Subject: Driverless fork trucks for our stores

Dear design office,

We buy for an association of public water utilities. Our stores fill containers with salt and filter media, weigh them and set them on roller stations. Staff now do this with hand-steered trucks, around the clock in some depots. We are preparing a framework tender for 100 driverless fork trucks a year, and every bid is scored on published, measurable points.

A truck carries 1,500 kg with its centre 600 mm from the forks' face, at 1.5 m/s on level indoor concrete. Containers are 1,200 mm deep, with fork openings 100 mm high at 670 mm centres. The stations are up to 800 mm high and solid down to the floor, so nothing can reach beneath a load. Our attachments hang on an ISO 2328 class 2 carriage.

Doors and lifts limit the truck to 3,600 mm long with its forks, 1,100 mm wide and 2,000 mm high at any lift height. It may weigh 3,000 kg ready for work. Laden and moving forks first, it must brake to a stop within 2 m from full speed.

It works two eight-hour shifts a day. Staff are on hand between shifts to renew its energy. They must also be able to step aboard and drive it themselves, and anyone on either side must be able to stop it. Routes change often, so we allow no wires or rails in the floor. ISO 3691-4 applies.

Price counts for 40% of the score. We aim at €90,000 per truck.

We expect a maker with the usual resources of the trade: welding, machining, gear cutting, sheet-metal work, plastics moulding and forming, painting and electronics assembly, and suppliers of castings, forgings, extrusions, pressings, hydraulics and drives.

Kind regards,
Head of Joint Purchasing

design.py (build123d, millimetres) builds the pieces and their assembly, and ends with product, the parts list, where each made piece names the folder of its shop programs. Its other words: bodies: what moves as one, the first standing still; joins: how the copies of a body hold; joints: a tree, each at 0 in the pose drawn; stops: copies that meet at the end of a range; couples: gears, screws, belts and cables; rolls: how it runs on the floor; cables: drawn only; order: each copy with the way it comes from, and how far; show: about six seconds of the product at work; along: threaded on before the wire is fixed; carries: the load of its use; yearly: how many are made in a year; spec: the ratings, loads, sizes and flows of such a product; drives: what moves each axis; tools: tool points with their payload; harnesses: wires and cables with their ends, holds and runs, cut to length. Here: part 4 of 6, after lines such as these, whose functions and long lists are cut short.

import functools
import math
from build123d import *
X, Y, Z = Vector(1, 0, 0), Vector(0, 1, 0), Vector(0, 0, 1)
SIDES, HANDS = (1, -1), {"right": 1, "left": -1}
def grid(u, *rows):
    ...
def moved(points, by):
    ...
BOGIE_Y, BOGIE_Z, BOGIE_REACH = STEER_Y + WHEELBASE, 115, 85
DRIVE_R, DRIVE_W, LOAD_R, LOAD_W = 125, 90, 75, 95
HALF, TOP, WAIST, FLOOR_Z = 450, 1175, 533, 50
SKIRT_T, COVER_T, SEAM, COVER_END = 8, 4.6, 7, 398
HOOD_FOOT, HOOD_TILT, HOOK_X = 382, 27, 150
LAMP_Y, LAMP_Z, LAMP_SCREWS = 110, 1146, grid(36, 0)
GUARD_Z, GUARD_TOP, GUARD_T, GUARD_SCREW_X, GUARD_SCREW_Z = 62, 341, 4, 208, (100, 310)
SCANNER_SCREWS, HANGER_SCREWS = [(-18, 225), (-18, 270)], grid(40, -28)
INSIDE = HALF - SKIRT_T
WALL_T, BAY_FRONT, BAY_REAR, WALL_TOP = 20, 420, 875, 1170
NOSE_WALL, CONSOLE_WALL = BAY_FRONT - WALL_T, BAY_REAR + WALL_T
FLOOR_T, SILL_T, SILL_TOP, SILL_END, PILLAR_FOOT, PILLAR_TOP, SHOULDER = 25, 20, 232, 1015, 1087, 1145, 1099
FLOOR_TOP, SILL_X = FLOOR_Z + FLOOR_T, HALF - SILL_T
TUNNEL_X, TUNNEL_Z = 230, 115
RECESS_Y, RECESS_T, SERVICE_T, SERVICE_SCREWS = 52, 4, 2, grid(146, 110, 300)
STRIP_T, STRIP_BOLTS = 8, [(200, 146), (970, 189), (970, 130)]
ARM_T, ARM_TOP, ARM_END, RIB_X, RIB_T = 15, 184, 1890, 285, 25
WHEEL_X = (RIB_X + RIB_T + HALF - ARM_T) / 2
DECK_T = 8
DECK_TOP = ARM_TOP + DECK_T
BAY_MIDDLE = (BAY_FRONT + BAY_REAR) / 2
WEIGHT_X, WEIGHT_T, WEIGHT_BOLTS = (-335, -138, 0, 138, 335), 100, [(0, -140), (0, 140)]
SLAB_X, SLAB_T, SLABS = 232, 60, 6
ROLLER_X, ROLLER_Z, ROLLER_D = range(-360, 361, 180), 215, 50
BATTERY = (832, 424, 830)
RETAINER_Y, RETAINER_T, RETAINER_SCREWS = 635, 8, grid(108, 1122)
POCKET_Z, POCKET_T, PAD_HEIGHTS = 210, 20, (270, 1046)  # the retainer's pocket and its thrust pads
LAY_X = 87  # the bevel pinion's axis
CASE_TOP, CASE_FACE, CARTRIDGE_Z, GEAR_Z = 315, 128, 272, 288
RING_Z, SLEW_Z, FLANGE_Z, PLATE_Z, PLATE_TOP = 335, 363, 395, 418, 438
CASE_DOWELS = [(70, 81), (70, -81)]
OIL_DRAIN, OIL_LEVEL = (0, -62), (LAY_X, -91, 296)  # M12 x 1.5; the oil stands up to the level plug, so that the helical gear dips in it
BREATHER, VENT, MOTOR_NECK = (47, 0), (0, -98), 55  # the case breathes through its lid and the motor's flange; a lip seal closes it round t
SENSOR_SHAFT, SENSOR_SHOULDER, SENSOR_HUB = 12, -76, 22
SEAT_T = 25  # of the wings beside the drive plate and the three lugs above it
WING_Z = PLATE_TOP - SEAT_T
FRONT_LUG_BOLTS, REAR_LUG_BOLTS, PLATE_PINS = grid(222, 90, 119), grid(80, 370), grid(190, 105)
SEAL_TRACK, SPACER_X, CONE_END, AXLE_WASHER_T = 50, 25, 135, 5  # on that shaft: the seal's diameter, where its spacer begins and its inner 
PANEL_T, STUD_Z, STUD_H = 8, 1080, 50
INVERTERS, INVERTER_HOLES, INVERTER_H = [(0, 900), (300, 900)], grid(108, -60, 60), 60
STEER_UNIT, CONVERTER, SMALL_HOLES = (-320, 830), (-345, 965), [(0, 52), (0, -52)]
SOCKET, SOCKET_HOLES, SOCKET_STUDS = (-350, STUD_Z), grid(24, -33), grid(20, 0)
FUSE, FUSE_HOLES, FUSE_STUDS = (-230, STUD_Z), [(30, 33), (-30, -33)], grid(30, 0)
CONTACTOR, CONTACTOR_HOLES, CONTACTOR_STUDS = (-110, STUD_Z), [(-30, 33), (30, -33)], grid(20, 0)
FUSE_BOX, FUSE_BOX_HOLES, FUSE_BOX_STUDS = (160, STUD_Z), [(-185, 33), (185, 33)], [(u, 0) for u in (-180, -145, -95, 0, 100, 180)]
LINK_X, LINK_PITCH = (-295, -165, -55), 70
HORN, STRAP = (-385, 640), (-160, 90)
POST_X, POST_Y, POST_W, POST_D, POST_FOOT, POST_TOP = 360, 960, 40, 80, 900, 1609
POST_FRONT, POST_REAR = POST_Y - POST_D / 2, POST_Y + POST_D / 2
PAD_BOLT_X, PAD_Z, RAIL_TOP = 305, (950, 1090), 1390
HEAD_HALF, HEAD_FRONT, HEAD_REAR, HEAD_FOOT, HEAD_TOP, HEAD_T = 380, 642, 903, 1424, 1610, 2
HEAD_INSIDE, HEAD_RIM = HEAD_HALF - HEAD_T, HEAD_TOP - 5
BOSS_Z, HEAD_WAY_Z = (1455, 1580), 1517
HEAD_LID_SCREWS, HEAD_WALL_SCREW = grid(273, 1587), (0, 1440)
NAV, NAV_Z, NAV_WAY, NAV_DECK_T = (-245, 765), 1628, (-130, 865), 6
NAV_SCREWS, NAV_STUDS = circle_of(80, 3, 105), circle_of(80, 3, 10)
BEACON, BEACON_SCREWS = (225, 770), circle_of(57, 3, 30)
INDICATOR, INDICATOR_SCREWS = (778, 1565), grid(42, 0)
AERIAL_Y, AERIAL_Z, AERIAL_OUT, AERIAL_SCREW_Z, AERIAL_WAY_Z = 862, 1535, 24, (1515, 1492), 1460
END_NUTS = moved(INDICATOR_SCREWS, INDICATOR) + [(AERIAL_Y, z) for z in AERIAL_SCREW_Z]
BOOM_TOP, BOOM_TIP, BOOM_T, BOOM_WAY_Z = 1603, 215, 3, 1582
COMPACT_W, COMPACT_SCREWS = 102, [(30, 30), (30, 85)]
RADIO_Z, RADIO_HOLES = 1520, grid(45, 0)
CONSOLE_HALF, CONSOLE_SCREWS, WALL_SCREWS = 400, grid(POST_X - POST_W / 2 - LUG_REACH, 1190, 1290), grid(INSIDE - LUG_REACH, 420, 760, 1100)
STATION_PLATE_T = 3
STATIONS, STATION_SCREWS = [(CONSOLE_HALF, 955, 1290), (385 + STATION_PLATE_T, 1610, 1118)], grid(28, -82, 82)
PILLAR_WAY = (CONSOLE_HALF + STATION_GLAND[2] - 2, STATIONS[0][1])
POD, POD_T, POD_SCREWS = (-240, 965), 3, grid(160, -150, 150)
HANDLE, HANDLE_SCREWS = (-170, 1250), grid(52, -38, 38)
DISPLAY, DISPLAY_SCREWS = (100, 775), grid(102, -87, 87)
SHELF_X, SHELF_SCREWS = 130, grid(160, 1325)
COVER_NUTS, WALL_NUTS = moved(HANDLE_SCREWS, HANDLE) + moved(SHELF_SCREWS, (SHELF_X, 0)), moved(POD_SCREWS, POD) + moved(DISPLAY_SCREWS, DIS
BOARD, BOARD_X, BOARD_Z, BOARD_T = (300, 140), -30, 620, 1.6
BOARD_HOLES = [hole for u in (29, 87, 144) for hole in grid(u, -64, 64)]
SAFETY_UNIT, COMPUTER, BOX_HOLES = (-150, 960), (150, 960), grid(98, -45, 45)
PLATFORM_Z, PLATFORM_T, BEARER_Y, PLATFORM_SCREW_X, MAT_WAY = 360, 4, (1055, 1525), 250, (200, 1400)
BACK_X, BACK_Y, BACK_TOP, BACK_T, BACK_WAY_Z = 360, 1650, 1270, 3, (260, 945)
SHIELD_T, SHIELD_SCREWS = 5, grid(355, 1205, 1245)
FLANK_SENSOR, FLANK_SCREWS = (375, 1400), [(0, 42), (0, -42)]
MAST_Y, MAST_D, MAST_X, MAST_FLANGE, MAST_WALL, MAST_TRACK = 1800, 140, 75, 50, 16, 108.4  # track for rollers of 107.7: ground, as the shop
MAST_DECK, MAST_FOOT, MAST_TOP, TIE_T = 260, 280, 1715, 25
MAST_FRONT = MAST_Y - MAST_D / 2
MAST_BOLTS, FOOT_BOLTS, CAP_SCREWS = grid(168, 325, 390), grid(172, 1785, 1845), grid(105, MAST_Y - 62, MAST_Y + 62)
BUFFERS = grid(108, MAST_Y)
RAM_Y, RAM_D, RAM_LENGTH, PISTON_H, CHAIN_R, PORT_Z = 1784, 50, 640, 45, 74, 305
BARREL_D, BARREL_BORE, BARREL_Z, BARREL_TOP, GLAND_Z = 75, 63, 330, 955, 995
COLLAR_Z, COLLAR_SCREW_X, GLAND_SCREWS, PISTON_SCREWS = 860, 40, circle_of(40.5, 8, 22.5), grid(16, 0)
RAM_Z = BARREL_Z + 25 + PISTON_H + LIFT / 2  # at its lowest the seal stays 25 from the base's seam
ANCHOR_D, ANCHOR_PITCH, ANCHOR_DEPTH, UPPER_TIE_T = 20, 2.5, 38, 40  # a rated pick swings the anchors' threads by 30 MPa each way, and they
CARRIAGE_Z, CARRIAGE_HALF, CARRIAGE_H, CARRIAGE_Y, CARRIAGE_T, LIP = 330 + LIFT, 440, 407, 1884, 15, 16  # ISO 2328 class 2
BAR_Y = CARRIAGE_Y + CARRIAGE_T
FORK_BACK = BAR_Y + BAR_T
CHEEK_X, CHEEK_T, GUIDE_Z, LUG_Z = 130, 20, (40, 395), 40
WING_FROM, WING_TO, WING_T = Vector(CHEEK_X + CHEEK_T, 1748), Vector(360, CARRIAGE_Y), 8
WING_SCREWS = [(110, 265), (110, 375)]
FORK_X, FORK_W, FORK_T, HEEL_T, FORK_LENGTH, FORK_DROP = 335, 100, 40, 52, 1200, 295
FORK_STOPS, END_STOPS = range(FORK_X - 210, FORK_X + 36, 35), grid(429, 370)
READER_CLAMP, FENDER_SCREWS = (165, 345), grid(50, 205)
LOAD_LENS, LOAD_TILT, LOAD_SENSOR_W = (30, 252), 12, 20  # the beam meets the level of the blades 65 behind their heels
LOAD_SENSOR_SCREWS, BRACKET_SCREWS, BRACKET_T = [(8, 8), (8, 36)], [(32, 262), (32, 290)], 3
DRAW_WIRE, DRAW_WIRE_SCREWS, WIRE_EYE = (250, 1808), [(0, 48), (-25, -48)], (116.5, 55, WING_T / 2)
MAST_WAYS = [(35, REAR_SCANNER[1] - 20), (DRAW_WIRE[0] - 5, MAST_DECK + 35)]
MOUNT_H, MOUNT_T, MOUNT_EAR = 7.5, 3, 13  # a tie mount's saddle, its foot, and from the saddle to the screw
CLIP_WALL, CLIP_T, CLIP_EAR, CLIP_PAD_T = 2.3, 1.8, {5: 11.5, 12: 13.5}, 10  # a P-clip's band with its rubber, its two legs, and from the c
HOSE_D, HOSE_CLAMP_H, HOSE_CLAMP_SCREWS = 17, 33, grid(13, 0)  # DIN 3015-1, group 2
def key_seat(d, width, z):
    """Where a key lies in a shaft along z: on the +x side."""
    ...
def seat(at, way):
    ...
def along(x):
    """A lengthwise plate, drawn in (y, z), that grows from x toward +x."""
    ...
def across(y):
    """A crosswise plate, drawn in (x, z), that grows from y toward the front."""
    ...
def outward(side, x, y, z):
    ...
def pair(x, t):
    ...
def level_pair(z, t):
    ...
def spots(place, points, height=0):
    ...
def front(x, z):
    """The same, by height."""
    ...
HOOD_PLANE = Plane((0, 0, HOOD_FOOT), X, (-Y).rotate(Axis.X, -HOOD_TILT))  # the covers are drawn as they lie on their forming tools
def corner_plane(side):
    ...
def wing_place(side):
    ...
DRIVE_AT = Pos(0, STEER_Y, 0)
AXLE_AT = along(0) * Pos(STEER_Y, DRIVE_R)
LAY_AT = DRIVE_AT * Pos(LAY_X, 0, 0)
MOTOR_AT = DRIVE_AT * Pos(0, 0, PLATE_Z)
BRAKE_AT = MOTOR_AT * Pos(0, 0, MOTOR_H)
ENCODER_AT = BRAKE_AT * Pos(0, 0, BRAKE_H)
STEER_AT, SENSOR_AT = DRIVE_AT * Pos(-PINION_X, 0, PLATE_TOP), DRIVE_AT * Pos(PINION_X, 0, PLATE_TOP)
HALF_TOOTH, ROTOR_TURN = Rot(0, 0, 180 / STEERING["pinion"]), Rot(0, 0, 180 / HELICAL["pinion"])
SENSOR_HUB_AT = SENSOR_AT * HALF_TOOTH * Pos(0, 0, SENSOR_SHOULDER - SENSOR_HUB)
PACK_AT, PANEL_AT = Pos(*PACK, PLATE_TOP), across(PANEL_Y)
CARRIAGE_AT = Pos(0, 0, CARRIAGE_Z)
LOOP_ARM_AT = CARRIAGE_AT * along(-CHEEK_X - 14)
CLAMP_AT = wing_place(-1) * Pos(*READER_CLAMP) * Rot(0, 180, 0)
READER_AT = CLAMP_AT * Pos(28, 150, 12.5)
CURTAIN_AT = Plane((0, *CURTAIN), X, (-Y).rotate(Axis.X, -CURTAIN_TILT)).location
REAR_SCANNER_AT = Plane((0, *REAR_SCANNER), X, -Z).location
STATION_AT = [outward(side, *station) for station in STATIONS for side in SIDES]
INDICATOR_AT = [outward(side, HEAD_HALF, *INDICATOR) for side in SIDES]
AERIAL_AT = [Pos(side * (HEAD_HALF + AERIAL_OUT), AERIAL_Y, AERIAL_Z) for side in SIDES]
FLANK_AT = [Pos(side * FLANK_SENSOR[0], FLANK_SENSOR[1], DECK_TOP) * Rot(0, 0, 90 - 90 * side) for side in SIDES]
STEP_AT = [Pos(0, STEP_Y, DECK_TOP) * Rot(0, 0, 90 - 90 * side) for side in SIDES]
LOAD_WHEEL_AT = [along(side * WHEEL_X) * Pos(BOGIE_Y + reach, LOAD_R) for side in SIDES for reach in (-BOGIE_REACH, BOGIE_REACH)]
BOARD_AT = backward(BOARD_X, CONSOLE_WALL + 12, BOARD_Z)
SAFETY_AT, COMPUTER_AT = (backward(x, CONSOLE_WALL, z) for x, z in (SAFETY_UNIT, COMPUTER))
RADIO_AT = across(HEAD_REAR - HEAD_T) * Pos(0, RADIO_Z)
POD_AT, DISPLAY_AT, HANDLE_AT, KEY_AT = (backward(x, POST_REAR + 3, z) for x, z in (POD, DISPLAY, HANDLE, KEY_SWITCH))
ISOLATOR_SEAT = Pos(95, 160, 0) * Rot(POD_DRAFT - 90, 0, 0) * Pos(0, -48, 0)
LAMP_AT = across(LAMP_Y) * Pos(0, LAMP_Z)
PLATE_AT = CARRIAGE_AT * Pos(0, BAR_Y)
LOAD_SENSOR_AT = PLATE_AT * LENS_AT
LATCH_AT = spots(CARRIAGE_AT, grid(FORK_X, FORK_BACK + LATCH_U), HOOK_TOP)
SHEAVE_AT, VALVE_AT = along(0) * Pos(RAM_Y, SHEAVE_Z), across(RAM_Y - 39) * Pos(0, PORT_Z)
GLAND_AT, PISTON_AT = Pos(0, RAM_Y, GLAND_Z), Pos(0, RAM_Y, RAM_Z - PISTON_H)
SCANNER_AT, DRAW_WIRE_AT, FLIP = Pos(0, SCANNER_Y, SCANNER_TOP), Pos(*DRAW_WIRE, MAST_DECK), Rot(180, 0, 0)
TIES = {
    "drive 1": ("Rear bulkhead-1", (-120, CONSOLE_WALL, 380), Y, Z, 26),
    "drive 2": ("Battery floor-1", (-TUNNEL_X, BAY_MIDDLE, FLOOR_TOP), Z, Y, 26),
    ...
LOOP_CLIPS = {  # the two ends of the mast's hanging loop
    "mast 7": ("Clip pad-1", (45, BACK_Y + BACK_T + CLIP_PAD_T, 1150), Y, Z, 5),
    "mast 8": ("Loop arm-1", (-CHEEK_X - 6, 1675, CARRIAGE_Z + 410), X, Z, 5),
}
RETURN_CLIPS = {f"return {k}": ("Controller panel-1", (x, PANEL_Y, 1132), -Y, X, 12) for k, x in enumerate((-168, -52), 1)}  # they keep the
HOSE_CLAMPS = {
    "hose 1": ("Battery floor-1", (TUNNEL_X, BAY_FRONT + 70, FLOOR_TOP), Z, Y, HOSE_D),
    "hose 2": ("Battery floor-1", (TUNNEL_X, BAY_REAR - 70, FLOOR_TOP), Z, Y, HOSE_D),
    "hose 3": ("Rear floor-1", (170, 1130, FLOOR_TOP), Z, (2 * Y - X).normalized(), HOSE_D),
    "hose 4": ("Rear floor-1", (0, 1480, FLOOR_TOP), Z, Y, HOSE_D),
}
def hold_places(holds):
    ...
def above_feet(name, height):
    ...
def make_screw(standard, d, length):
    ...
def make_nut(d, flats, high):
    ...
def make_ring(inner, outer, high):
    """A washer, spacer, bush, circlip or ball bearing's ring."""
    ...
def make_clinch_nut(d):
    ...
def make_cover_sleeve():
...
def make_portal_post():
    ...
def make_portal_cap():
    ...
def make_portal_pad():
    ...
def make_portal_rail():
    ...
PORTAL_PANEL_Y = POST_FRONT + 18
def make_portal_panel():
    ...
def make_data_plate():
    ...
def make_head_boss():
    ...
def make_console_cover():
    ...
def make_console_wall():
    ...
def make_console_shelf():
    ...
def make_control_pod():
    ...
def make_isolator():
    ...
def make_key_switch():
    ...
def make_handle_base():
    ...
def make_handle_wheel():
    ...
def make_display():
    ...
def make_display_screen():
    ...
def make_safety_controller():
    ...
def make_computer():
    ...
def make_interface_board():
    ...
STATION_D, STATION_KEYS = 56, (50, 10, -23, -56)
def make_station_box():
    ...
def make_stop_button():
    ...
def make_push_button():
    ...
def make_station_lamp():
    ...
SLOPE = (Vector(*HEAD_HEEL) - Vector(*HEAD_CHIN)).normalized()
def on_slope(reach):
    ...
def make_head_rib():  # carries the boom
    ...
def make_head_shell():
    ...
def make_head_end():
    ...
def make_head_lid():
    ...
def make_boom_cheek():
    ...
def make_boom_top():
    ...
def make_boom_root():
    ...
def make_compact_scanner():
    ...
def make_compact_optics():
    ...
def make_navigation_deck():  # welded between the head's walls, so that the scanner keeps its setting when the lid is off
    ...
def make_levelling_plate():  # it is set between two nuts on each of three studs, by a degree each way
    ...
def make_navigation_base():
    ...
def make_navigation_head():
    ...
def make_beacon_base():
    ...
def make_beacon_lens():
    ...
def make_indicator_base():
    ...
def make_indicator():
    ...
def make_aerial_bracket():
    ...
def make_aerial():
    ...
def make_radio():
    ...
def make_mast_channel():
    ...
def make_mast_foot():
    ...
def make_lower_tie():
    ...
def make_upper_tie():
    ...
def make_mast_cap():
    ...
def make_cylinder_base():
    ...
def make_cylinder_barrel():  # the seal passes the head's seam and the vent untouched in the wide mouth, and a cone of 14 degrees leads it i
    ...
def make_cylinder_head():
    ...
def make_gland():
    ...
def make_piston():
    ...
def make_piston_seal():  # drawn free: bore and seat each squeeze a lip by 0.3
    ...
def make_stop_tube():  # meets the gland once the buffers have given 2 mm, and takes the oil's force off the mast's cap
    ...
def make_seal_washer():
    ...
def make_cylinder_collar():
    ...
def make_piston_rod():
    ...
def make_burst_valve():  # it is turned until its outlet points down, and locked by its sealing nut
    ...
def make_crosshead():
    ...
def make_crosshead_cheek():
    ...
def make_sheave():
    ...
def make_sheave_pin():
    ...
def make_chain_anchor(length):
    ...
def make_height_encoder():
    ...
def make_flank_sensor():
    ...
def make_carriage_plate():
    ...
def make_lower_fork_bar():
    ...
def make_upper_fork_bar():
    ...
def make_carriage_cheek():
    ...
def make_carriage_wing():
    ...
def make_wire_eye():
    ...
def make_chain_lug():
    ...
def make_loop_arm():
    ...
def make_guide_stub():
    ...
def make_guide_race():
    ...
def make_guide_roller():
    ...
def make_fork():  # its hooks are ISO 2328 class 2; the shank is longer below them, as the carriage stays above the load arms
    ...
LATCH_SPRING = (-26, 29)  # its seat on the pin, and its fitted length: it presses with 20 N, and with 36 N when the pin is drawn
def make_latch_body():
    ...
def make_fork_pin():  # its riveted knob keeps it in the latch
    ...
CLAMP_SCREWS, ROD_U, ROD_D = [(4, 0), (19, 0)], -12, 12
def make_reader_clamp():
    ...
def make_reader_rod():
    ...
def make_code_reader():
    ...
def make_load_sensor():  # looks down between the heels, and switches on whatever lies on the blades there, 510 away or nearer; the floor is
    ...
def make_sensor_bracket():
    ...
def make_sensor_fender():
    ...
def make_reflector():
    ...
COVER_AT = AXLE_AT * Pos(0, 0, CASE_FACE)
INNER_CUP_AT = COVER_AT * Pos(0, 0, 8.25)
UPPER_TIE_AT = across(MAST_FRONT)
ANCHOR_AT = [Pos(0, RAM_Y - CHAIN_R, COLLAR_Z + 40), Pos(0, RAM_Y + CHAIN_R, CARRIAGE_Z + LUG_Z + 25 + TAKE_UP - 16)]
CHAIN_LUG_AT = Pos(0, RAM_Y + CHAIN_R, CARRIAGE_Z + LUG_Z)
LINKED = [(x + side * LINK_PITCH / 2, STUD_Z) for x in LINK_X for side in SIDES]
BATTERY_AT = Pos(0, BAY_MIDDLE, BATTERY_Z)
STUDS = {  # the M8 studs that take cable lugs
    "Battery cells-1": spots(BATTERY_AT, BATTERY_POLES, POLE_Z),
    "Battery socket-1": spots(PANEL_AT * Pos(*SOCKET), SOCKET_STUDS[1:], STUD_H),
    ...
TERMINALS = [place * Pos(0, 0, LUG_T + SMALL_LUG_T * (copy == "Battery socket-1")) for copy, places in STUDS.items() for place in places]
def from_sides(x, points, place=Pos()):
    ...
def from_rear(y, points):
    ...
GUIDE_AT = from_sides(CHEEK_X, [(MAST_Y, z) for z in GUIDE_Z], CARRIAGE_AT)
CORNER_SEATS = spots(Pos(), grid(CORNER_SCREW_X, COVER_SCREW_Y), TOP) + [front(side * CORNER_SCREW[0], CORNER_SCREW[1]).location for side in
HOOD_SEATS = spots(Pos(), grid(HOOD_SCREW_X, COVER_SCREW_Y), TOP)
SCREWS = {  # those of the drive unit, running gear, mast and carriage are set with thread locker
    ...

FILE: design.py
    "Flank sensor screw": ("ISO4762", 6, 16, [p for place in FLANK_AT for p in spots(place, FLANK_SCREWS, 25 + EAR_T)]),
    "Height encoder screw": ("ISO4762", 6, 16, spots(Pos(*DRAW_WIRE), DRAW_WIRE_SCREWS, MAST_DECK + EAR_T)),
    "Mast bolt": ("ISO4017", 16, 50, from_rear(MAST_FRONT, MAST_BOLTS)),
    "Mast foot bolt": ("ISO4017", 16, 45, spots(Pos(), FOOT_BOLTS, MAST_FOOT)),
    "Mast cap screw": ("ISO7380", 8, 25, spots(Pos(), CAP_SCREWS, MAST_TOP + 10)),
    "Collar screw": ("ISO4017", 8, 55, spots(UPPER_TIE_AT, grid(COLLAR_SCREW_X, COLLAR_Z), UPPER_TIE_T)),
    "Gland screw": ("ISO4762", 6, 25, spots(GLAND_AT, GLAND_SCREWS, 15)),
    "Seal washer screw": ("ISO4762", 6, 12, spots(PISTON_AT * FLIP, PISTON_SCREWS, 3)),
    "Crosshead bolt": ("ISO4017", 12, 40, [Pos(0, RAM_Y, RAM_Z + RAM_LENGTH + 20)]),
    "Pin set screw": ("ISO4026", 6, 16, [SHEAVE_AT * seat((0, 28.5, side * 27), Y) for side in SIDES]),
    "Fork stop screw": ("ISO4762", 10, 25, from_rear(FORK_BACK, moved(END_STOPS, (0, CARRIAGE_Z)))),
    "Carriage screw": ("ISO7380", 6, 8, [p * FLIP for p in spots(wing_place(-1), WING_SCREWS)]),
    "Clamp screw": ("ISO4762", 6, 35, spots(CLAMP_AT, CLAMP_SCREWS, 25)),
    "Rod set screw": ("ISO4026", 6, 8, spots(CLAMP_AT, [(ROD_U, 0)], 26.5)),
    "Load sensor screw": ("ISO4762", 5, 16, from_rear(BAR_Y + BRACKET_T, moved(BRACKET_SCREWS, (0, CARRIAGE_Z))) + from_rear(BAR_Y + 5, moved(FENDER_SCREWS, (0, CARRIAGE_Z)))),
    "Sensor side screw": ("ISO4762", 4, 10, [LOAD_SENSOR_AT * seat((LOAD_SENSOR_W / 2 + BRACKET_T, u, v), X) for u, v in LOAD_SENSOR_SCREWS]),
    "Portal bolt": ("ISO4017", 12, 45, from_rear(POST_FRONT, grid(PAD_BOLT_X, *PAD_Z))),
    "Head screw": ("ISO4017", 8, 20, spots(across(HEAD_REAR), grid(POST_X, *BOSS_Z), HEAD_T + 4)),
    "Head lid screw": ("TAPPING", 4.8, 13, spots(across(HEAD_FRONT), HEAD_LID_SCREWS, 2) + from_rear(HEAD_REAR + 2, HEAD_LID_SCREWS)),
    "Head wall screw": ("TAPPING", 4.8, 13, from_rear(HEAD_REAR, [HEAD_WALL_SCREW])),
    "Radio screw": ("ISO7380", 5, 10, spots(RADIO_AT * FLIP, RADIO_HOLES, HEAD_T)),
    "Navigation screw": ("ISO4762", 6, 25, spots(Pos(*NAV), NAV_SCREWS, NAV_Z + 14)),
    "Beacon screw": ("ISO7380", 4, 10, spots(Pos(*BEACON), BEACON_SCREWS, HEAD_TOP + 6)),
    "Indicator screw": ("ISO4762", 4, 50, [p for place in INDICATOR_AT for p in spots(place, INDICATOR_SCREWS, 46)]),
    "Aerial bracket screw": ("ISO7380", 4, 6, from_sides(HEAD_HALF + 2, [(AERIAL_Y, z) for z in AERIAL_SCREW_Z])),
    "Board screw": ("ISO4762", 3, 6, spots(BOARD_AT, BOARD_HOLES, BOARD_T)),
    "Computer screw": ("ISO4762", 5, 12, spots(SAFETY_AT, BOX_HOLES, EAR_T) + spots(COMPUTER_AT, BOX_HOLES, EAR_T)),
    "Console screw": ("ISO7380", 6, 12, from_rear(POST_REAR + 3, CONSOLE_SCREWS)),
    "Console wall screw": ("ISO7380", 6, 12, from_rear(POST_REAR + 3, WALL_SCREWS)),
    "Pod screw": ("ISO7380", 5, 10, spots(POD_AT, POD_SCREWS, POD_T) + spots(DISPLAY_AT, DISPLAY_SCREWS, EAR_T)),
    "Handle screw": ("ISO7380", 5, 10, spots(HANDLE_AT, HANDLE_SCREWS, EAR_T) + from_rear(POST_REAR + 6, moved(SHELF_SCREWS, (SHELF_X, 0)))),
    "Front station screw": ("ISO4762", 4, 55, [p for place in STATION_AT[:2] for p in spots(place, STATION_SCREWS, STATION_D - 6)]),
    "Rear station screw": ("ISO4762", 4, 60, [p for place in STATION_AT[2:] for p in spots(place, STATION_SCREWS, STATION_D - 6)]),
    "Platform screw": ("ISO7380", 6, 16, spots(Pos(), grid(PLATFORM_SCREW_X, *BEARER_Y), PLATFORM_Z)),
    "Shield screw": ("ISO7380", 8, 20, from_rear(BACK_Y + BACK_T + SHIELD_T, SHIELD_SCREWS)),
    "Retainer screw": ("ISO7380", 8, 16, from_sides(SILL_X, moved(RETAINER_SCREWS, (RETAINER_Y, 0)))),
    "Corner screw": ("ISO7380", 6, 16, [place * Pos(0, 0, 1) for place in CORNER_SEATS]),
    "Hood screw": ("ISO7380", 6, 16, [place * Pos(0, 0, 1) for place in HOOD_SEATS]),
    "Lamp screw": ("TAPPING", 3.5, 19, spots(LAMP_AT, LAMP_SCREWS, 6)),
    "Tie screw": ("ISO7380", 5, 10, above_feet("Tie screw", MOUNT_T)),
    "Clip screw": ("ISO4762", 5, 8, above_feet("Clip screw", CLIP_T)),
    "Hose clamp screw": ("ISO4762", 6, 45, above_feet("Hose clamp screw", HOSE_CLAMP_H + 3)),
}
CLINCH_NUTS = {  # thread, and the seats in each sheet
    "Hanger nut": (6, {"Scanner hanger-1": [seat((x, y, GUARD_TOP - 3), -Z) for x, y in HANGER_SCREWS]}),
    "Console nut": (5, {"Console cover-1": spots(across(POST_REAR), COVER_NUTS), "Console wall-1": spots(across(POST_REAR), WALL_NUTS)}),
    "Small sheet nut": (4, {"Console cover-1": [p * FLIP for place in STATION_AT[:2] for p in spots(place, STATION_SCREWS, -3)],
                            "Head lid-1": [p * FLIP for p in spots(Pos(*BEACON), BEACON_SCREWS, HEAD_TOP - 2)],
                            **{f"Head end-{k}": [seat((side * HEAD_INSIDE, y, z), X * -side) for y, z in END_NUTS] for k, side in enumerate(SIDES, 1)}}),
}

GROMMETS = {  # hole, way and wall, and the seats in each piece
    "Aerial grommet": ((12, 8, HEAD_T), {f"Head end-{k}": [outward(side, HEAD_HALF, AERIAL_Y, AERIAL_WAY_Z)] for k, side in enumerate(SIDES, 1)}),
    "Head grommet": ((20, 15, HEAD_T), {"Head shell-1": [*spots(across(HEAD_REAR), grid(POST_X, HEAD_WAY_Z), HEAD_T), across(HEAD_FRONT) * Pos(0, BOOM_WAY_Z)], "Head lid-1": [Pos(*NAV_WAY, HEAD_TOP)]}),
    "Pillar grommet": ((20, 15, 4), {f"Pillar cap-{k}": [Pos(side * PILLAR_WAY[0], PILLAR_WAY[1], PILLAR_TOP)] for k, side in enumerate(SIDES, 1)}),
    "Post grommet": ((25, 19, 4), {f"{hand.title()} back post-1": [seat((side * BACK_X + way * 25, BACK_Y - 40, z), X * way) for way, z in zip((-side, side), BACK_WAY_Z)] for hand, side in HANDS.items()}),
    "Mast grommet": ((30, 24, TIE_T), {"Mast bulkhead-1": spots(across(MAST_FRONT - 2 * TIE_T), MAST_WAYS)}),
    "Tunnel grommet": ((70, 62, WALL_T), {"Front bulkhead-1": spots(across(NOSE_WALL), grid(TUNNEL_X, TUNNEL_Z)), "Rear bulkhead-1": from_rear(CONSOLE_WALL, grid(TUNNEL_X, TUNNEL_Z))}),
}
INSERTS = [(f"{name}-{k}", on, place) for name, (_, seats) in {**CLINCH_NUTS, **GROMMETS}.items()
           for k, (on, place) in enumerate(((on, place) for on, places in seats.items() for place in places), 1)]


def clinch_nuts(name):
    d, seats = CLINCH_NUTS[name]
    return at_each(sum(seats.values(), []), make_clinch_nut(d))


def grommets(name):
    size, seats = GROMMETS[name]
    return at_each(sum(seats.values(), []), make_grommet(*size))


def screws(name):
    *size, places = SCREWS[name]
    return at_each(places, make_screw(*size))


def at_each(places, piece):
    return [place * piece for place in places]


if __name__ == "__main__":
    assembly = Compound(children=[
        # chassis
        Pos(0, 0, FLOOR_Z) * make_battery_floor(),  # Battery floor-1
        across(BAY_FRONT) * make_front_bulkhead(),  # Front bulkhead-1
        across(CONSOLE_WALL) * make_rear_bulkhead(),  # Rear bulkhead-1
        Pos() * make_skirt(),  # Skirt-1
        Pos(0, 0, PLATE_Z) * make_drive_plate(),  # Drive plate-1
        Pos(0, 0, WING_Z) * make_right_drive_wing(),  # Right drive wing-1
        Pos(0, 0, WING_Z) * make_left_drive_wing(),  # Left drive wing-1
        *at_each(level_pair(PLATE_TOP, SEAT_T), make_front_drive_lug()),  # Front drive lug
        Pos(0, 0, PLATE_TOP) * make_rear_drive_lug(),  # Rear drive lug-1
        *at_each(spots(Pos(), PLATE_PINS, PLATE_TOP + SEAT_T - 40), make_spring_pin()),  # Drive plate pin
        across(RECESS_Y + RECESS_T) * make_recess_wall(),  # Recess wall-1
        *at_each([across(BAY_FRONT + 10), across(BAY_REAR)], make_roller_rail()),  # Roller rail
        *at_each(pair(SILL_X, SILL_T), make_sill()),  # Sill
        *at_each(pair(SILL_X - RETAINER_T - 10, 10), make_top_rail()),  # Top rail
        *at_each([across(RETAINER_Y + POCKET_T / 2) * turned for turned in level_pair(0, POCKET_T)], make_retainer_pocket()),  # Retainer pocket
        Pos(0, 0, TOP - COVER_T - 8) * make_cover_rail(),  # Cover rail-1
        *at_each([stay_place(side) for side in SIDES], make_corner_stay()),  # Corner stay
        *at_each(pair(INSIDE, SKIRT_T), make_pillar()),  # Pillar
        *at_each(level_pair(PILLAR_TOP - 4, 4), make_pillar_cap()),  # Pillar cap
        *at_each(spots(across(POST_REAR), WALL_SCREWS + CONSOLE_SCREWS), make_wall_lug()),  # Wall lug
        Pos(0, 0, FLOOR_Z) * make_rear_floor(),  # Rear floor-1
        *at_each(pair(RIB_X, RIB_T), make_inner_arm()),  # Inner arm
        *at_each(pair(HALF - ARM_T, ARM_T), make_outer_arm()),  # Outer arm
        *at_each(spots(across(ARM_END + 10), grid((HALF + RIB_X) / 2, 0)), make_arm_end()),  # Arm end
        *at_each(level_pair(ARM_TOP, DECK_T), make_arm_deck()),  # Arm deck
        *at_each(spots(across(BACK_Y + 215), grid(RIB_X + RIB_T + 20, DECK_TOP + 20)), make_bogie_stop()),  # Bogie stop
        *at_each(FLANK_AT, make_sensor_pad()),  # Sensor pad
        across(MAST_FRONT - TIE_T) * make_mast_bulkhead(),  # Mast bulkhead-1
        Pos(0, 0, MAST_DECK - FLOOR_T) * make_mast_deck(),  # Mast deck-1
        *at_each(pair(COMPACT_W / 2, 8), make_scanner_lug()),  # Scanner lug
        *at_each([across(y + 7.5) for y in BEARER_Y], make_bearer()),  # Bearer
        Pos(BACK_X, BACK_Y - 40, DECK_TOP) * make_right_back_post(),  # Right back post-1
        Pos(-BACK_X, BACK_Y - 40, DECK_TOP) * make_left_back_post(),  # Left back post-1
        *at_each(spots(across(BACK_Y - 4), grid(SHIELD_SCREWS[0][0], 0)), make_nut_plate()),  # Nut plate
        *at_each(spots(Pos(), grid(BACK_X, BACK_Y - 40), BACK_TOP), make_post_cap()),  # Post cap
        along(25 - BACK_X) * Pos(BACK_Y - 26, BACK_TOP - 20) * make_back_rail(),  # Back rail-1
        across(BACK_Y + BACK_T) * make_backrest(),  # Backrest-1
        across(BACK_Y + BACK_T + SHIELD_T) * make_shield(),  # Shield-1
        *at_each(pair(HALF, STRIP_T), make_side_strip()),  # Side strip
        *at_each([place * FLIP for place in from_sides(INSIDE, STRIP_BOLTS[:1])], make_nut(10, 16, 8.4)),  # Strip nut
        *at_each([Pos(x, BAY_MIDDLE, FLOOR_TOP) for x in WEIGHT_X], make_counterweight()),  # Counterweight
        *at_each([Pos(0, 0, WING_Z - SLAB_T * (k + 1)) for k in range(SLABS)], make_right_nose_weight()),  # Right nose weight
        *at_each([Pos(0, 0, WING_Z - SLAB_T * (k + 1)) for k in range(SLABS)], make_left_nose_weight()),  # Left nose weight
        across(RECESS_Y) * make_service_cover(),  # Service cover-1
        Pos(0, 0, PLATFORM_Z) * make_platform(),  # Platform-1
        Pos(0, 0, PLATFORM_Z) * make_switch_mat(),  # Switch mat-1
        *at_each(STEP_AT, make_step_guard()),  # Step guard
        *at_each(STEP_AT, make_step_tread()),  # Step tread
        # battery
        *at_each([across(BAY_MIDDLE) * Pos(x, ROLLER_Z) for x in ROLLER_X], make_battery_roller()),  # Battery roller
        BATTERY_AT * make_battery_tray(),  # Battery tray-1
        BATTERY_AT * make_battery_cells(),  # Battery cells-1
        *at_each(STUDS["Battery cells-1"], make_pole_boot()),  # Pole boot
        *at_each([outward(side, SILL_X - RETAINER_T, RETAINER_Y, 0) for side in SIDES], make_retainer()),  # Retainer
        *at_each(from_sides(BATTERY[0] / 2, [(RETAINER_Y, z) for z in PAD_HEIGHTS]), make_thrust_pad()),  # Thrust pad
        across(BAY_FRONT + 3) * Pos(*SOCKET) * make_socket_gasket(),  # Socket gasket-1
        Pos(0, CONSOLE_WALL, WALL_TOP) * make_battery_lid(),  # Battery lid-1
        # nose
        HOOD_PLANE.location * make_hood(),  # Hood-1
        corner_plane(1).location * make_right_corner(),  # Right corner-1
        corner_plane(-1).location * make_left_corner(),  # Left corner-1
        *at_each([front(side * HOOK_X, HOOD_FOOT).location * Rot(0, 90, 0) * Pos(0, 0, -15) for side in SIDES], make_hood_hook()),  # Hood hook
        *at_each(CORNER_SEATS + HOOD_SEATS, make_cover_sleeve()),  # Cover sleeve
        Pos() * make_lamp_pod(),  # Lamp pod-1
        LAMP_AT * make_hood_lamp(),  # Hood lamp-1
        Pos() * make_scanner_guard(),  # Scanner guard-1
        Pos(0, 0, GUARD_TOP) * make_guard_roof(),  # Guard roof-1
        Pos() * make_scanner_hanger(),  # Scanner hanger-1
        SCANNER_AT * make_front_scanner(),  # Front scanner-1
        SCANNER_AT * make_front_optics(),  # Front optics-1
        SCANNER_AT * make_front_optics_cap(),  # Front optics cap-1
        # bogies
        *at_each([outward(side, WHEEL_X + shift, BOGIE_Y, BOGIE_Z) for side in SIDES for shift in (-AXLE_HALF - 10, AXLE_HALF)], make_rocker()),  # Rocker
        *at_each([seat((side * WHEEL_X + way * (AXLE_HALF + 10), BOGIE_Y, BOGIE_Z), X * -way) for side in SIDES for way in (-side, side)], make_pivot_bush()),  # Pivot bush
        *at_each(LOAD_WHEEL_AT, make_load_axle()),  # Load axle
        *at_each(LOAD_WHEEL_AT, make_load_hub()),  # Load hub
        *at_each(LOAD_WHEEL_AT, make_load_tyre()),  # Load tyre
        *at_each([wheel * end * Pos(0, 0, LOAD_W / 2 - 15) for wheel in LOAD_WHEEL_AT for end in (Pos(), FLIP)], make_ring(25, 33.6, 15)),  # Wheel bearing inner
        *at_each([wheel * end * Pos(0, 0, LOAD_W / 2 - 15) for wheel in LOAD_WHEEL_AT for end in (Pos(), FLIP)], make_ring(33.66, 52, 15)),  # Wheel bearing outer
        *at_each([wheel * end * Pos(0, 0, LOAD_W / 2) for wheel in LOAD_WHEEL_AT for end in (Pos(), FLIP)], make_ring(25.2, 33, 3)),  # Wheel spacer
        *at_each([outward(side, RIB_X, BOGIE_Y, BOGIE_Z) for side in SIDES], make_bogie_pin()),  # Bogie pin
        *at_each(pair(RIB_X - 5, 5), make_keeper()),  # Keeper
        # traction
        DRIVE_AT * make_gear_case(),  # Gear case-1
        COVER_AT * make_case_cover(),  # Case cover-1
        COVER_AT * Pos(0, 0, -3.95) * make_o_ring(),  # Cover O-ring-1
        *at_each([COVER_AT * Pos(*OIL_DRAIN, 10), DRIVE_AT * seat(OIL_LEVEL, -Y)], make_screw("ISO4026", 12, 10)),  # Oil plug
        AXLE_AT * Pos(0, 0, 5.5) * make_ring(55, 67.8, 0.5),  # Axle shim-1
        INNER_CUP_AT * make_ring(42, 51.8, 0.5),  # Cover shim-1
        AXLE_AT * Pos(0, 0, -3) * make_lip_seal(SEAL_TRACK, 62, 7),  # Axle seal-1
        AXLE_AT * Pos(0, 0, 6) * make_taper_cup(32008),  # Axle bearing cup-1
        AXLE_AT * Pos(0, 0, 6) * make_taper_cone(32008),  # Axle bearing cone-1
        INNER_CUP_AT * FLIP * make_taper_cup(30205),  # Cover bearing cup-1
        INNER_CUP_AT * FLIP * make_taper_cone(30205),  # Cover bearing cone-1
        AXLE_AT * make_wheel_shaft(),  # Wheel shaft-1
        AXLE_AT * Pos(0, 0, SPACER_X) * make_axle_spacer(),  # Axle spacer-1
        AXLE_AT * Pos(0, 0, LAY_X) * make_crown_wheel(),  # Crown wheel-1
        AXLE_AT * Pos(0, 0, LAY_X + 31) * make_ring(25.1, 42, 2),  # Crown washer-1
        AXLE_AT * Pos(0, 0, CONE_END) * make_ring(13, 32, AXLE_WASHER_T),  # Axle washer-1
        AXLE_AT * make_drive_rim(),  # Drive rim-1
        AXLE_AT * make_drive_tyre(),  # Drive tyre-1
        LAY_AT * Pos(0, 0, CARTRIDGE_Z) * make_cartridge(),  # Cartridge-1
        *at_each([LAY_AT * Pos(0, 0, CARTRIDGE_Z - 54.75) * FLIP, LAY_AT * Pos(0, 0, CARTRIDGE_Z - 10)], make_taper_cup(30205)),  # Pinion bearing cup
        *at_each([LAY_AT * Pos(0, 0, CARTRIDGE_Z - 54.75) * FLIP, LAY_AT * Pos(0, 0, CARTRIDGE_Z - 10)], make_taper_cone(30205)),  # Pinion bearing cone
        LAY_AT * Pos(0, 0, DRIVE_R) * make_bevel_pinion(),  # Bevel pinion-1
        LAY_AT * Pos(0, 0, DRIVE_R + 75.5) * make_ring(25.1, 35, 0.5),  # Pinion shim-1
        LAY_AT * Pos(0, 0, CARTRIDGE_Z - 56) * make_bearing_spacer(),  # Bearing spacer-1
        LAY_AT * Pos(0, 0, GEAR_Z) * make_helical_gear(),  # Helical gear-1
        LAY_AT * Pos(0, 0, GEAR_Z + 14) * make_ring(10.5, 34, 2.5),  # Gear washer-1
        DRIVE_AT * Pos(0, 0, CASE_TOP) * make_case_lid(),  # Case lid-1
        *at_each(spots(DRIVE_AT, CASE_DOWELS, CASE_TOP - 9.5), make_dowel()),  # Lid dowel
        DRIVE_AT * Pos(0, 0, CASE_TOP + 25) * FLIP * make_lip_seal(MOTOR_NECK, 70, 8),  # Input seal-1
        DRIVE_AT * Pos(*BREATHER, CASE_TOP + 25) * make_breather(),  # Breather-1
        DRIVE_AT * Pos(0, 0, GEAR_Z) * ROTOR_TURN * make_motor_pinion(),  # Motor pinion-1
        DRIVE_AT * Pos(0, 0, GEAR_Z - 4) * make_ring(6.4, 22, 3),  # Motor pinion washer-1
        MOTOR_AT * make_traction_stator(),  # Traction stator-1
        MOTOR_AT * ROTOR_TURN * make_traction_rotor(),  # Traction rotor-1
        BRAKE_AT * make_brake_body(),  # Brake body-1
        BRAKE_AT * ROTOR_TURN * make_brake_disc(),  # Brake disc-1
        BRAKE_AT * ROTOR_TURN * key_seat(20, 6, 13).location * make_key(6),  # Brake key-1
        ENCODER_AT * make_encoder_body(),  # Encoder body-1
        ENCODER_AT * make_encoder_disc(),  # Encoder disc-1
        # steering
        DRIVE_AT * Pos(0, 0, RING_Z) * make_ring_gear(),  # Ring gear-1
        DRIVE_AT * Pos(0, 0, SLEW_Z) * make_slewing_inner_ring(),  # Slewing inner ring-1
        DRIVE_AT * Pos(0, 0, SLEW_Z) * make_slewing_outer_ring(),  # Slewing outer ring-1
        DRIVE_AT * Pos(0, 0, FLANGE_Z) * make_drive_flange(),  # Drive flange-1
        STEER_AT * make_steering_motor(),  # Steering motor-1
        STEER_AT * HALF_TOOTH * make_steering_output(),  # Steering output-1
        STEER_AT * HALF_TOOTH * Pos(0, 0, STEER_SHOULDER - 24) * make_steering_pinion(),  # Steering pinion-1
        STEER_AT * Pos(0, 0, STEER_SHOULDER - 28) * make_ring(8.4, 28, 4),  # Steering washer-1
        SENSOR_AT * make_steering_sensor(),  # Steering sensor-1
        SENSOR_AT * HALF_TOOTH * make_sensor_shaft(),  # Sensor shaft-1
        SENSOR_HUB_AT * make_sensor_pinion(),  # Sensor pinion-1
        SENSOR_HUB_AT * key_seat(SENSOR_SHAFT, 4, SENSOR_HUB / 2).location * make_key(4),  # Sensor key-1
        SENSOR_HUB_AT * FLIP * make_ring(5.3, 18, 2),  # Sensor washer-1
        # power pack and controller panel
        PACK_AT * make_valve_block(),  # Valve block-1
        PACK_AT * make_pump_motor(),  # Pump motor-1
        PACK_AT * make_gear_pump(),  # Gear pump-1
        PACK_AT * make_oil_tank(),  # Oil tank-1
        PACK_AT * seat(FILTER_SEAT, -Y) * make_oil_filter(),  # Oil filter-1
        PACK_AT * Pos(*FILLER) * make_filler_cap(),  # Filler cap-1
        PACK_AT * Pos(0, 0, DRAIN_Z) * FLIP * make_drain_plug(),  # Drain plug-1
        across(NOSE_WALL) * make_controller_panel(),  # Controller panel-1
        *at_each(spots(PANEL_AT, INVERTERS), make_inverter()),  # Inverter
        PANEL_AT * Pos(*STEER_UNIT) * make_steering_controller(),  # Steering controller-1
        PANEL_AT * Pos(*CONVERTER) * make_converter(),  # Converter-1
        PANEL_AT * Pos(*SOCKET) * make_battery_socket(),  # Battery socket-1
        PANEL_AT * Pos(*FUSE) * make_main_fuse(),  # Main fuse-1
        PANEL_AT * Pos(*CONTACTOR) * make_contactor(),  # Contactor-1
        PANEL_AT * Pos(*FUSE_BOX) * make_fuse_box(),  # Fuse box-1
        *at_each([PANEL_AT * Pos(x, STUD_Z, STUD_H) for x in LINK_X], make_copper_link()),  # Copper link
        *at_each(spots(PANEL_AT, LINKED, STUD_H + 3), make_nut(8, 13, 6.8)),  # Link nut
        *at_each(TERMINALS, make_nut(8, 13, 6.8)),  # Terminal nut
        across(NOSE_WALL) * Pos(*HORN) * make_horn(),  # Horn-1
        across(NOSE_WALL) * Pos(*STRAP) * make_earthing_strap(),  # Earthing strap-1
        # portal and console
        *at_each(spots(Pos(), grid(POST_X, POST_Y), POST_FOOT), make_portal_post()),  # Portal post
        *at_each(spots(Pos(), grid(POST_X, POST_Y), POST_TOP), make_portal_cap()),  # Portal cap
        *at_each([across(POST_FRONT) * turned * Pos(PAD_BOLT_X, z) for turned in level_pair(0, POST_FRONT - CONSOLE_WALL) for z in PAD_Z], make_portal_pad()),  # Portal pad
        along(POST_W / 2 - POST_X) * Pos(POST_Y, RAIL_TOP - 25) * make_portal_rail(),  # Portal rail-1
        Pos() * make_portal_panel(),  # Portal panel-1
        *at_each(spots(across(PORTAL_PANEL_Y), [(-115, 1265), (40, 1265)]), make_data_plate()),  # Data plate
        *at_each(spots(across(POST_FRONT), grid(POST_X, *BOSS_Z)), make_head_boss()),  # Head boss
        Pos() * make_console_cover(),  # Console cover-1
        across(POST_REAR + 3) * make_console_wall(),  # Console wall-1
        Pos(SHELF_X, POST_REAR + 3) * make_console_shelf(),  # Console shelf-1
        POD_AT * make_control_pod(),  # Control pod-1
        POD_AT * ISOLATOR_SEAT * make_isolator(),  # Driver stop button-1
        POD_AT * ISOLATOR_SEAT * Pos(0, 0, -POD_T - 6) * make_nut(22, 27, 6),  # Driver stop nut-1
        KEY_AT * make_key_switch(),  # Key switch-1
        KEY_AT * Pos(0, 0, -9) * make_nut(22, 27, 6),  # Key switch nut-1
        HANDLE_AT * make_handle_base(),  # Handle base-1
        HANDLE_AT * make_handle_wheel(),  # Handle wheel-1
        DISPLAY_AT * make_display(),  # Display-1
        DISPLAY_AT * make_display_screen(),  # Display screen-1
        SAFETY_AT * make_safety_controller(),  # Safety controller-1
        COMPUTER_AT * make_computer(),  # Computer-1
        BOARD_AT * make_interface_board(),  # Interface board-1
        *at_each(spots(BOARD_AT, BOARD_HOLES), make_standoff()),  # Standoff
        *at_each(pair(STATIONS[1][0] - STATION_PLATE_T, STATION_PLATE_T), make_station_plate()),  # Station plate
        *at_each(STATION_AT, make_station_box()),  # Station box
        *at_each([place * Pos(0, STATION_KEYS[0], STATION_D) for place in STATION_AT], make_stop_button()),  # Stop button
        *at_each([place * Pos(0, STATION_KEYS[1], STATION_D) for place in STATION_AT], make_push_button()),  # Start button
        *at_each([place * Pos(0, STATION_KEYS[2], STATION_D) for place in STATION_AT], make_push_button()),  # Reset button
        *at_each([place * Pos(0, STATION_KEYS[3], STATION_D) for place in STATION_AT], make_push_button()),  # Pause button
        *at_each([place * seat((0, 95, 22), Y) for place in STATION_AT], make_station_lamp()),  # Station lamp
        # head
        Pos() * make_head_shell(),  # Head shell-1
        *at_each(pair(HEAD_INSIDE, HEAD_T), make_head_end()),  # Head end
        *at_each(pair(COMPACT_W / 2, BOOM_T), make_head_rib()),  # Head rib
        *at_each(spots(across(HEAD_REAR), grid(POST_X, *BOSS_Z), HEAD_T), make_ring(8.4, 28, 4)),  # Head washer
        Pos() * make_head_lid(),  # Head lid-1
        *at_each(pair(COMPACT_W / 2, BOOM_T), make_boom_cheek()),  # Boom cheek
        Pos(0, 0, BOOM_TOP - BOOM_T) * make_boom_top(),  # Boom top-1
        Plane((0, *on_slope(58)), -X, (0, SLOPE.Y, -SLOPE.X)).location * make_boom_root(),  # Boom root-1
        CURTAIN_AT * make_compact_scanner(),  # Curtain scanner-1
        REAR_SCANNER_AT * make_compact_scanner(),  # Rear scanner-1
        *at_each([CURTAIN_AT, REAR_SCANNER_AT], make_compact_optics()),  # Scanner optics
        Pos(*NAV, HEAD_RIM - NAV_DECK_T) * make_navigation_deck(),  # Navigation deck-1
        *at_each(spots(Pos(*NAV), NAV_STUDS, HEAD_RIM - NAV_DECK_T + 40), make_stud(6, 40)),  # Levelling stud
        *at_each([place for z in (HEAD_RIM, NAV_Z - 15.2, NAV_Z) for place in spots(Pos(*NAV), NAV_STUDS, z)], make_nut(6, 10, 5.2)),  # Navigation nut
        Pos(*NAV, NAV_Z - 10) * make_levelling_plate(),  # Levelling plate-1
        Pos(*NAV, NAV_Z) * make_navigation_base(),  # Navigation base-1
        Pos(*NAV, NAV_Z) * make_navigation_head(),  # Navigation head-1
        Pos(*BEACON, HEAD_TOP) * make_beacon_base(),  # Beacon base-1
        Pos(*BEACON, HEAD_TOP) * make_beacon_lens(),  # Beacon lens-1
        *at_each(INDICATOR_AT, make_indicator_base()),  # Indicator base
        *at_each(INDICATOR_AT, make_indicator()),  # Indicator
        *at_each([outward(side, HEAD_HALF, AERIAL_Y, AERIAL_Z) for side in SIDES], make_aerial_bracket()),  # Aerial bracket
        *at_each(AERIAL_AT, make_aerial()),  # Aerial
        *at_each([place * Pos(0, 0, -7) for place in AERIAL_AT], make_nut(10, 16, 5)),  # Aerial nut
        RADIO_AT * make_radio(),  # Radio-1
        *at_each([place * Pos(0, 0, 25) for place in FLANK_AT], make_flank_sensor()),  # Flank sensor
        # holds of looms and hose
        *at_each(hold_places(TIES), make_tie_mount()),  # Tie mount
        *at_each(above_feet("Tie stud", 0), make_weld_stud()),  # Tie stud
        *at_each(above_feet("Tie stud", MOUNT_T), make_nut(5, 8, 4.7)),  # Tie nut
        hold_places(LOOP_CLIPS)[0] * Pos(0, 0, -CLIP_PAD_T) * make_clip_pad(),  # Clip pad-1
        *at_each(hold_places(LOOP_CLIPS), make_p_clip(5)),  # Loop clip
        *at_each(hold_places(RETURN_CLIPS), make_p_clip(12)),  # Return clip
        *at_each(hold_places(HOSE_CLAMPS), make_hose_clamp()),  # Hose clamp
        # mast
        *at_each([Pos(side * MAST_X, MAST_Y, MAST_FOOT) * Rot(0, 0, -90 * side) for side in SIDES], make_mast_channel()),  # Mast channel
        Pos(0, 0, MAST_DECK) * make_mast_foot(),  # Mast foot-1
        across(MAST_FRONT) * make_lower_tie(),  # Lower tie-1
        UPPER_TIE_AT * make_upper_tie(),  # Upper tie-1
        Pos(0, 0, MAST_TOP) * make_mast_cap(),  # Mast cap-1
        *at_each(spots(Pos(), BUFFERS, MAST_FOOT) + [place * FLIP for place in spots(Pos(), BUFFERS, MAST_TOP)], make_buffer()),  # Buffer
        Pos(0, RAM_Y, MAST_FOOT) * make_cylinder_base(),  # Cylinder base-1
        Pos(0, RAM_Y, BARREL_Z) * make_cylinder_barrel(),  # Cylinder barrel-1
        Pos(0, RAM_Y, BARREL_TOP) * make_cylinder_head(),  # Cylinder head-1
        Pos(0, RAM_Y, COLLAR_Z - 7.5) * make_cylinder_collar(),  # Cylinder collar-1
        GLAND_AT * make_gland(),  # Gland-1

        GLAND_AT * Pos(0, 0, -34) * make_ring(RAM_D + 0.08, 55, 40),  # Guide bush-1
        GLAND_AT * Pos(0, 0, 9) * make_lip_seal(RAM_D, 58, 7),  # Wiper-1
        VALVE_AT * make_burst_valve(),  # Burst valve-1
        VALVE_AT * make_nut(16, 22, 8),  # Burst valve nut-1
        PISTON_AT * make_piston(),  # Piston-1
        PISTON_AT * Pos(0, 0, 7.3) * FLIP * make_piston_seal(),  # Piston seal-1
        PISTON_AT * FLIP * make_seal_washer(),  # Seal washer-1
        Pos(0, RAM_Y, RAM_Z + 19) * make_stud(12, 35),  # Piston stud-1
        Pos(0, RAM_Y, RAM_Z) * make_piston_rod(),  # Piston rod-1
        Pos(0, RAM_Y, RAM_Z) * make_stop_tube(),  # Stop tube-1
        Pos(0, RAM_Y, RAM_Z + RAM_LENGTH) * make_crosshead(),  # Crosshead-1
        *at_each([SHEAVE_AT * Pos(0, 0, x) for x in (22, -32)], make_crosshead_cheek()),  # Crosshead cheek
        SHEAVE_AT * make_sheave(),  # Sheave-1
        SHEAVE_AT * Pos(0, 0, -20) * make_ring(25.02, 28, 40),  # Sheave bush-1
        SHEAVE_AT * make_sheave_pin(),  # Sheave pin-1
        *at_each([SHEAVE_AT * end * Pos(0, 0, 32.35) for end in (Pos(), FLIP)], make_circlip()),  # Circlip
        ANCHOR_AT[0] * make_chain_anchor(50),  # Chain anchor-1
        ANCHOR_AT[1] * make_chain_anchor(100),  # Chain adjuster-1
        CHAIN_LUG_AT * Pos(0, 0, -18) * make_nut(ANCHOR_D, 30, 18),  # Anchor nut-1
        *at_each([ANCHOR_AT[0], *[CHAIN_LUG_AT * Pos(0, 0, z) for z in (25, -28)]], make_nut(ANCHOR_D, 30, 10)),  # Anchor lock nut
        DRAW_WIRE_AT * make_height_encoder(),  # Height encoder-1
        # carriage
        CARRIAGE_AT * across(BAR_Y) * make_carriage_plate(),  # Carriage plate-1
        CARRIAGE_AT * across(FORK_BACK) * Rot(0, 0, 180) * make_lower_fork_bar(),  # Lower fork bar-1
        CARRIAGE_AT * across(FORK_BACK) * Pos(0, CARRIAGE_H) * make_upper_fork_bar(),  # Upper fork bar-1
        *at_each([CARRIAGE_AT * place for place in pair(CHEEK_X, CHEEK_T)], make_carriage_cheek()),  # Carriage cheek
        *at_each([wing_place(side) for side in SIDES], make_carriage_wing()),  # Carriage wing
        CARRIAGE_AT * Pos(0, 0, LUG_Z) * make_chain_lug(),  # Chain lug-1
        LOOP_ARM_AT * make_loop_arm(),  # Loop arm-1
        *at_each(GUIDE_AT, make_guide_stub()),  # Guide stub
        *at_each([place * Pos(0, 0, -4) for place in GUIDE_AT], make_ring(50.2, 62, 2)),  # Guide shim
        *at_each(GUIDE_AT, make_guide_race()),  # Guide race
        *at_each(GUIDE_AT, make_guide_roller()),  # Guide roller
        *at_each([place * Pos(FORK_BACK, CARRIAGE_Z) for place in pair(FORK_X - FORK_W / 2, FORK_W)], make_fork()),  # Fork
        *at_each(LATCH_AT, make_latch_body()),  # Latch body
        *at_each([place * Pos(0, 0, LATCH_SPRING[0]) for place in LATCH_AT], make_ring(10.8, 13, LATCH_SPRING[1])),  # Latch spring
        *at_each(LATCH_AT, make_fork_pin()),  # Fork pin
        wing_place(1) * seat(WIRE_EYE, -Y) * make_wire_eye(),  # Wire eye-1
        CLAMP_AT * make_reader_clamp(),  # Reader clamp-1
        CLAMP_AT * Pos(0, 0, 12.5) * make_reader_rod(),  # Reader rod-1
        READER_AT * seat((0, 0, 0), -Y) * make_nut(ROD_D, 18, 6),  # Reader nut-1
        READER_AT * make_code_reader(),  # Code reader-1
        LOAD_SENSOR_AT * make_load_sensor(),  # Load sensor-1
        PLATE_AT * make_sensor_bracket(),  # Sensor bracket-1
        PLATE_AT * make_sensor_fender(),  # Sensor fender-1
        wing_place(1) * Pos(165, 195, WING_T) * make_reflector(),  # Reflector-1
        # grommets, nuts and screws
        *grommets("Aerial grommet"),  # Aerial grommet
        *grommets("Head grommet"),  # Head grommet
        *grommets("Pillar grommet"),  # Pillar grommet
        *grommets("Post grommet"),  # Post grommet
        *grommets("Mast grommet"),  # Mast grommet
        *grommets("Tunnel grommet"),  # Tunnel grommet
        *clinch_nuts("Hanger nut"),  # Hanger nut
        *clinch_nuts("Console nut"),  # Console nut
        *clinch_nuts("Small sheet nut"),  # Small sheet nut
        *screws("Weight bolt"),  # Weight bolt
        *screws("Nose weight bolt"),  # Nose weight bolt
        *screws("Drive plate bolt"),  # Drive plate bolt
        *screws("Service cover screw"),  # Service cover screw
        *screws("Arm screw"),  # Arm screw
        *screws("Backrest screw"),  # Backrest screw
        *screws("Strip bolt"),  # Strip bolt
        *screws("Keeper screw"),  # Keeper screw
        *screws("Case cover screw"),  # Case cover screw
        *screws("Cartridge screw"),  # Cartridge screw
        *screws("Gear screw"),  # Gear screw
        *screws("Case lid screw"),  # Case lid screw
        *screws("Axle bolt"),  # Axle bolt
        *screws("Wheel bolt"),  # Wheel bolt
        *screws("Inner ring screw"),  # Inner ring screw
        *screws("Outer ring screw"),  # Outer ring screw
        *screws("Drive unit bolt"),  # Drive unit bolt
        *screws("Motor screw"),  # Motor screw
        *screws("Motor pinion screw"),  # Motor pinion screw
        *screws("Brake screw"),  # Brake screw
        *screws("Encoder screw"),  # Encoder screw
        *screws("Steering motor screw"),  # Steering motor screw
        *screws("Steering pinion screw"),  # Steering pinion screw
        *screws("Steering sensor screw"),  # Steering sensor screw
        *screws("Sensor pinion screw"),  # Sensor pinion screw
        *screws("Pump motor screw"),  # Pump motor screw
        *screws("Pump screw"),  # Pump screw
        *screws("Tank screw"),  # Tank screw
        *screws("Power pack screw"),  # Power pack screw
        *screws("Panel screw"),  # Panel screw
        *screws("Unit screw"),  # Unit screw
        *screws("Horn bolt"),  # Horn bolt
        *screws("Strap bolt"),  # Strap bolt
        *screws("Guard screw"),  # Guard screw
        *screws("Guard side screw"),  # Guard side screw
        *screws("Front scanner screw"),  # Front scanner screw
        *screws("Hanger screw"),  # Hanger screw
        *screws("Rear scanner screw"),  # Rear scanner screw
        *screws("Curtain scanner screw"),  # Curtain scanner screw
        *screws("Flank sensor screw"),  # Flank sensor screw
        *screws("Height encoder screw"),  # Height encoder screw
        *screws("Mast bolt"),  # Mast bolt
        *screws("Mast foot bolt"),  # Mast foot bolt
        *screws("Mast cap screw"),  # Mast cap screw
        *screws("Collar screw"),  # Collar screw
        *screws("Gland screw"),  # Gland screw
        *screws("Seal washer screw"),  # Seal washer screw
        *screws("Crosshead bolt"),  # Crosshead bolt
        *screws("Pin set screw"),  # Pin set screw
        *screws("Fork stop screw"),  # Fork stop screw
        *screws("Carriage screw"),  # Carriage screw
        *screws("Clamp screw"),  # Clamp screw
        *screws("Rod set screw"),  # Rod set screw
        *screws("Load sensor screw"),  # Load sensor screw
        *screws("Sensor side screw"),  # Sensor side screw
        *screws("Portal bolt"),  # Portal bolt
        *screws("Head screw"),  # Head screw
        *screws("Head lid screw"),  # Head lid screw
        *screws("Head wall screw"),  # Head wall screw
        *screws("Radio screw"),  # Radio screw
        *screws("Navigation screw"),  # Navigation screw
        *screws("Beacon screw"),  # Beacon screw
        *screws("Indicator screw"),  # Indicator screw
        *screws("Aerial bracket screw"),  # Aerial bracket screw
        *screws("Board screw"),  # Board screw
        *screws("Computer screw"),  # Computer screw
        *screws("Console screw"),  # Console screw
        *screws("Console wall screw"),  # Console wall screw
        *screws("Pod screw"),  # Pod screw
        *screws("Handle screw"),  # Handle screw
        *screws("Front station screw"),  # Front station screw
        *screws("Rear station screw"),  # Rear station screw
        *screws("Platform screw"),  # Platform screw
        *screws("Shield screw"),  # Shield screw
        *screws("Retainer screw"),  # Retainer screw
        *screws("Corner screw"),  # Corner screw
        *screws("Hood screw"),  # Hood screw
        *screws("Lamp screw"),  # Lamp screw
        *screws("Tie screw"),  # Tie screw
        *screws("Clip screw"),  # Clip screw
        *screws("Hose clamp screw"),  # Hose clamp screw
    ])
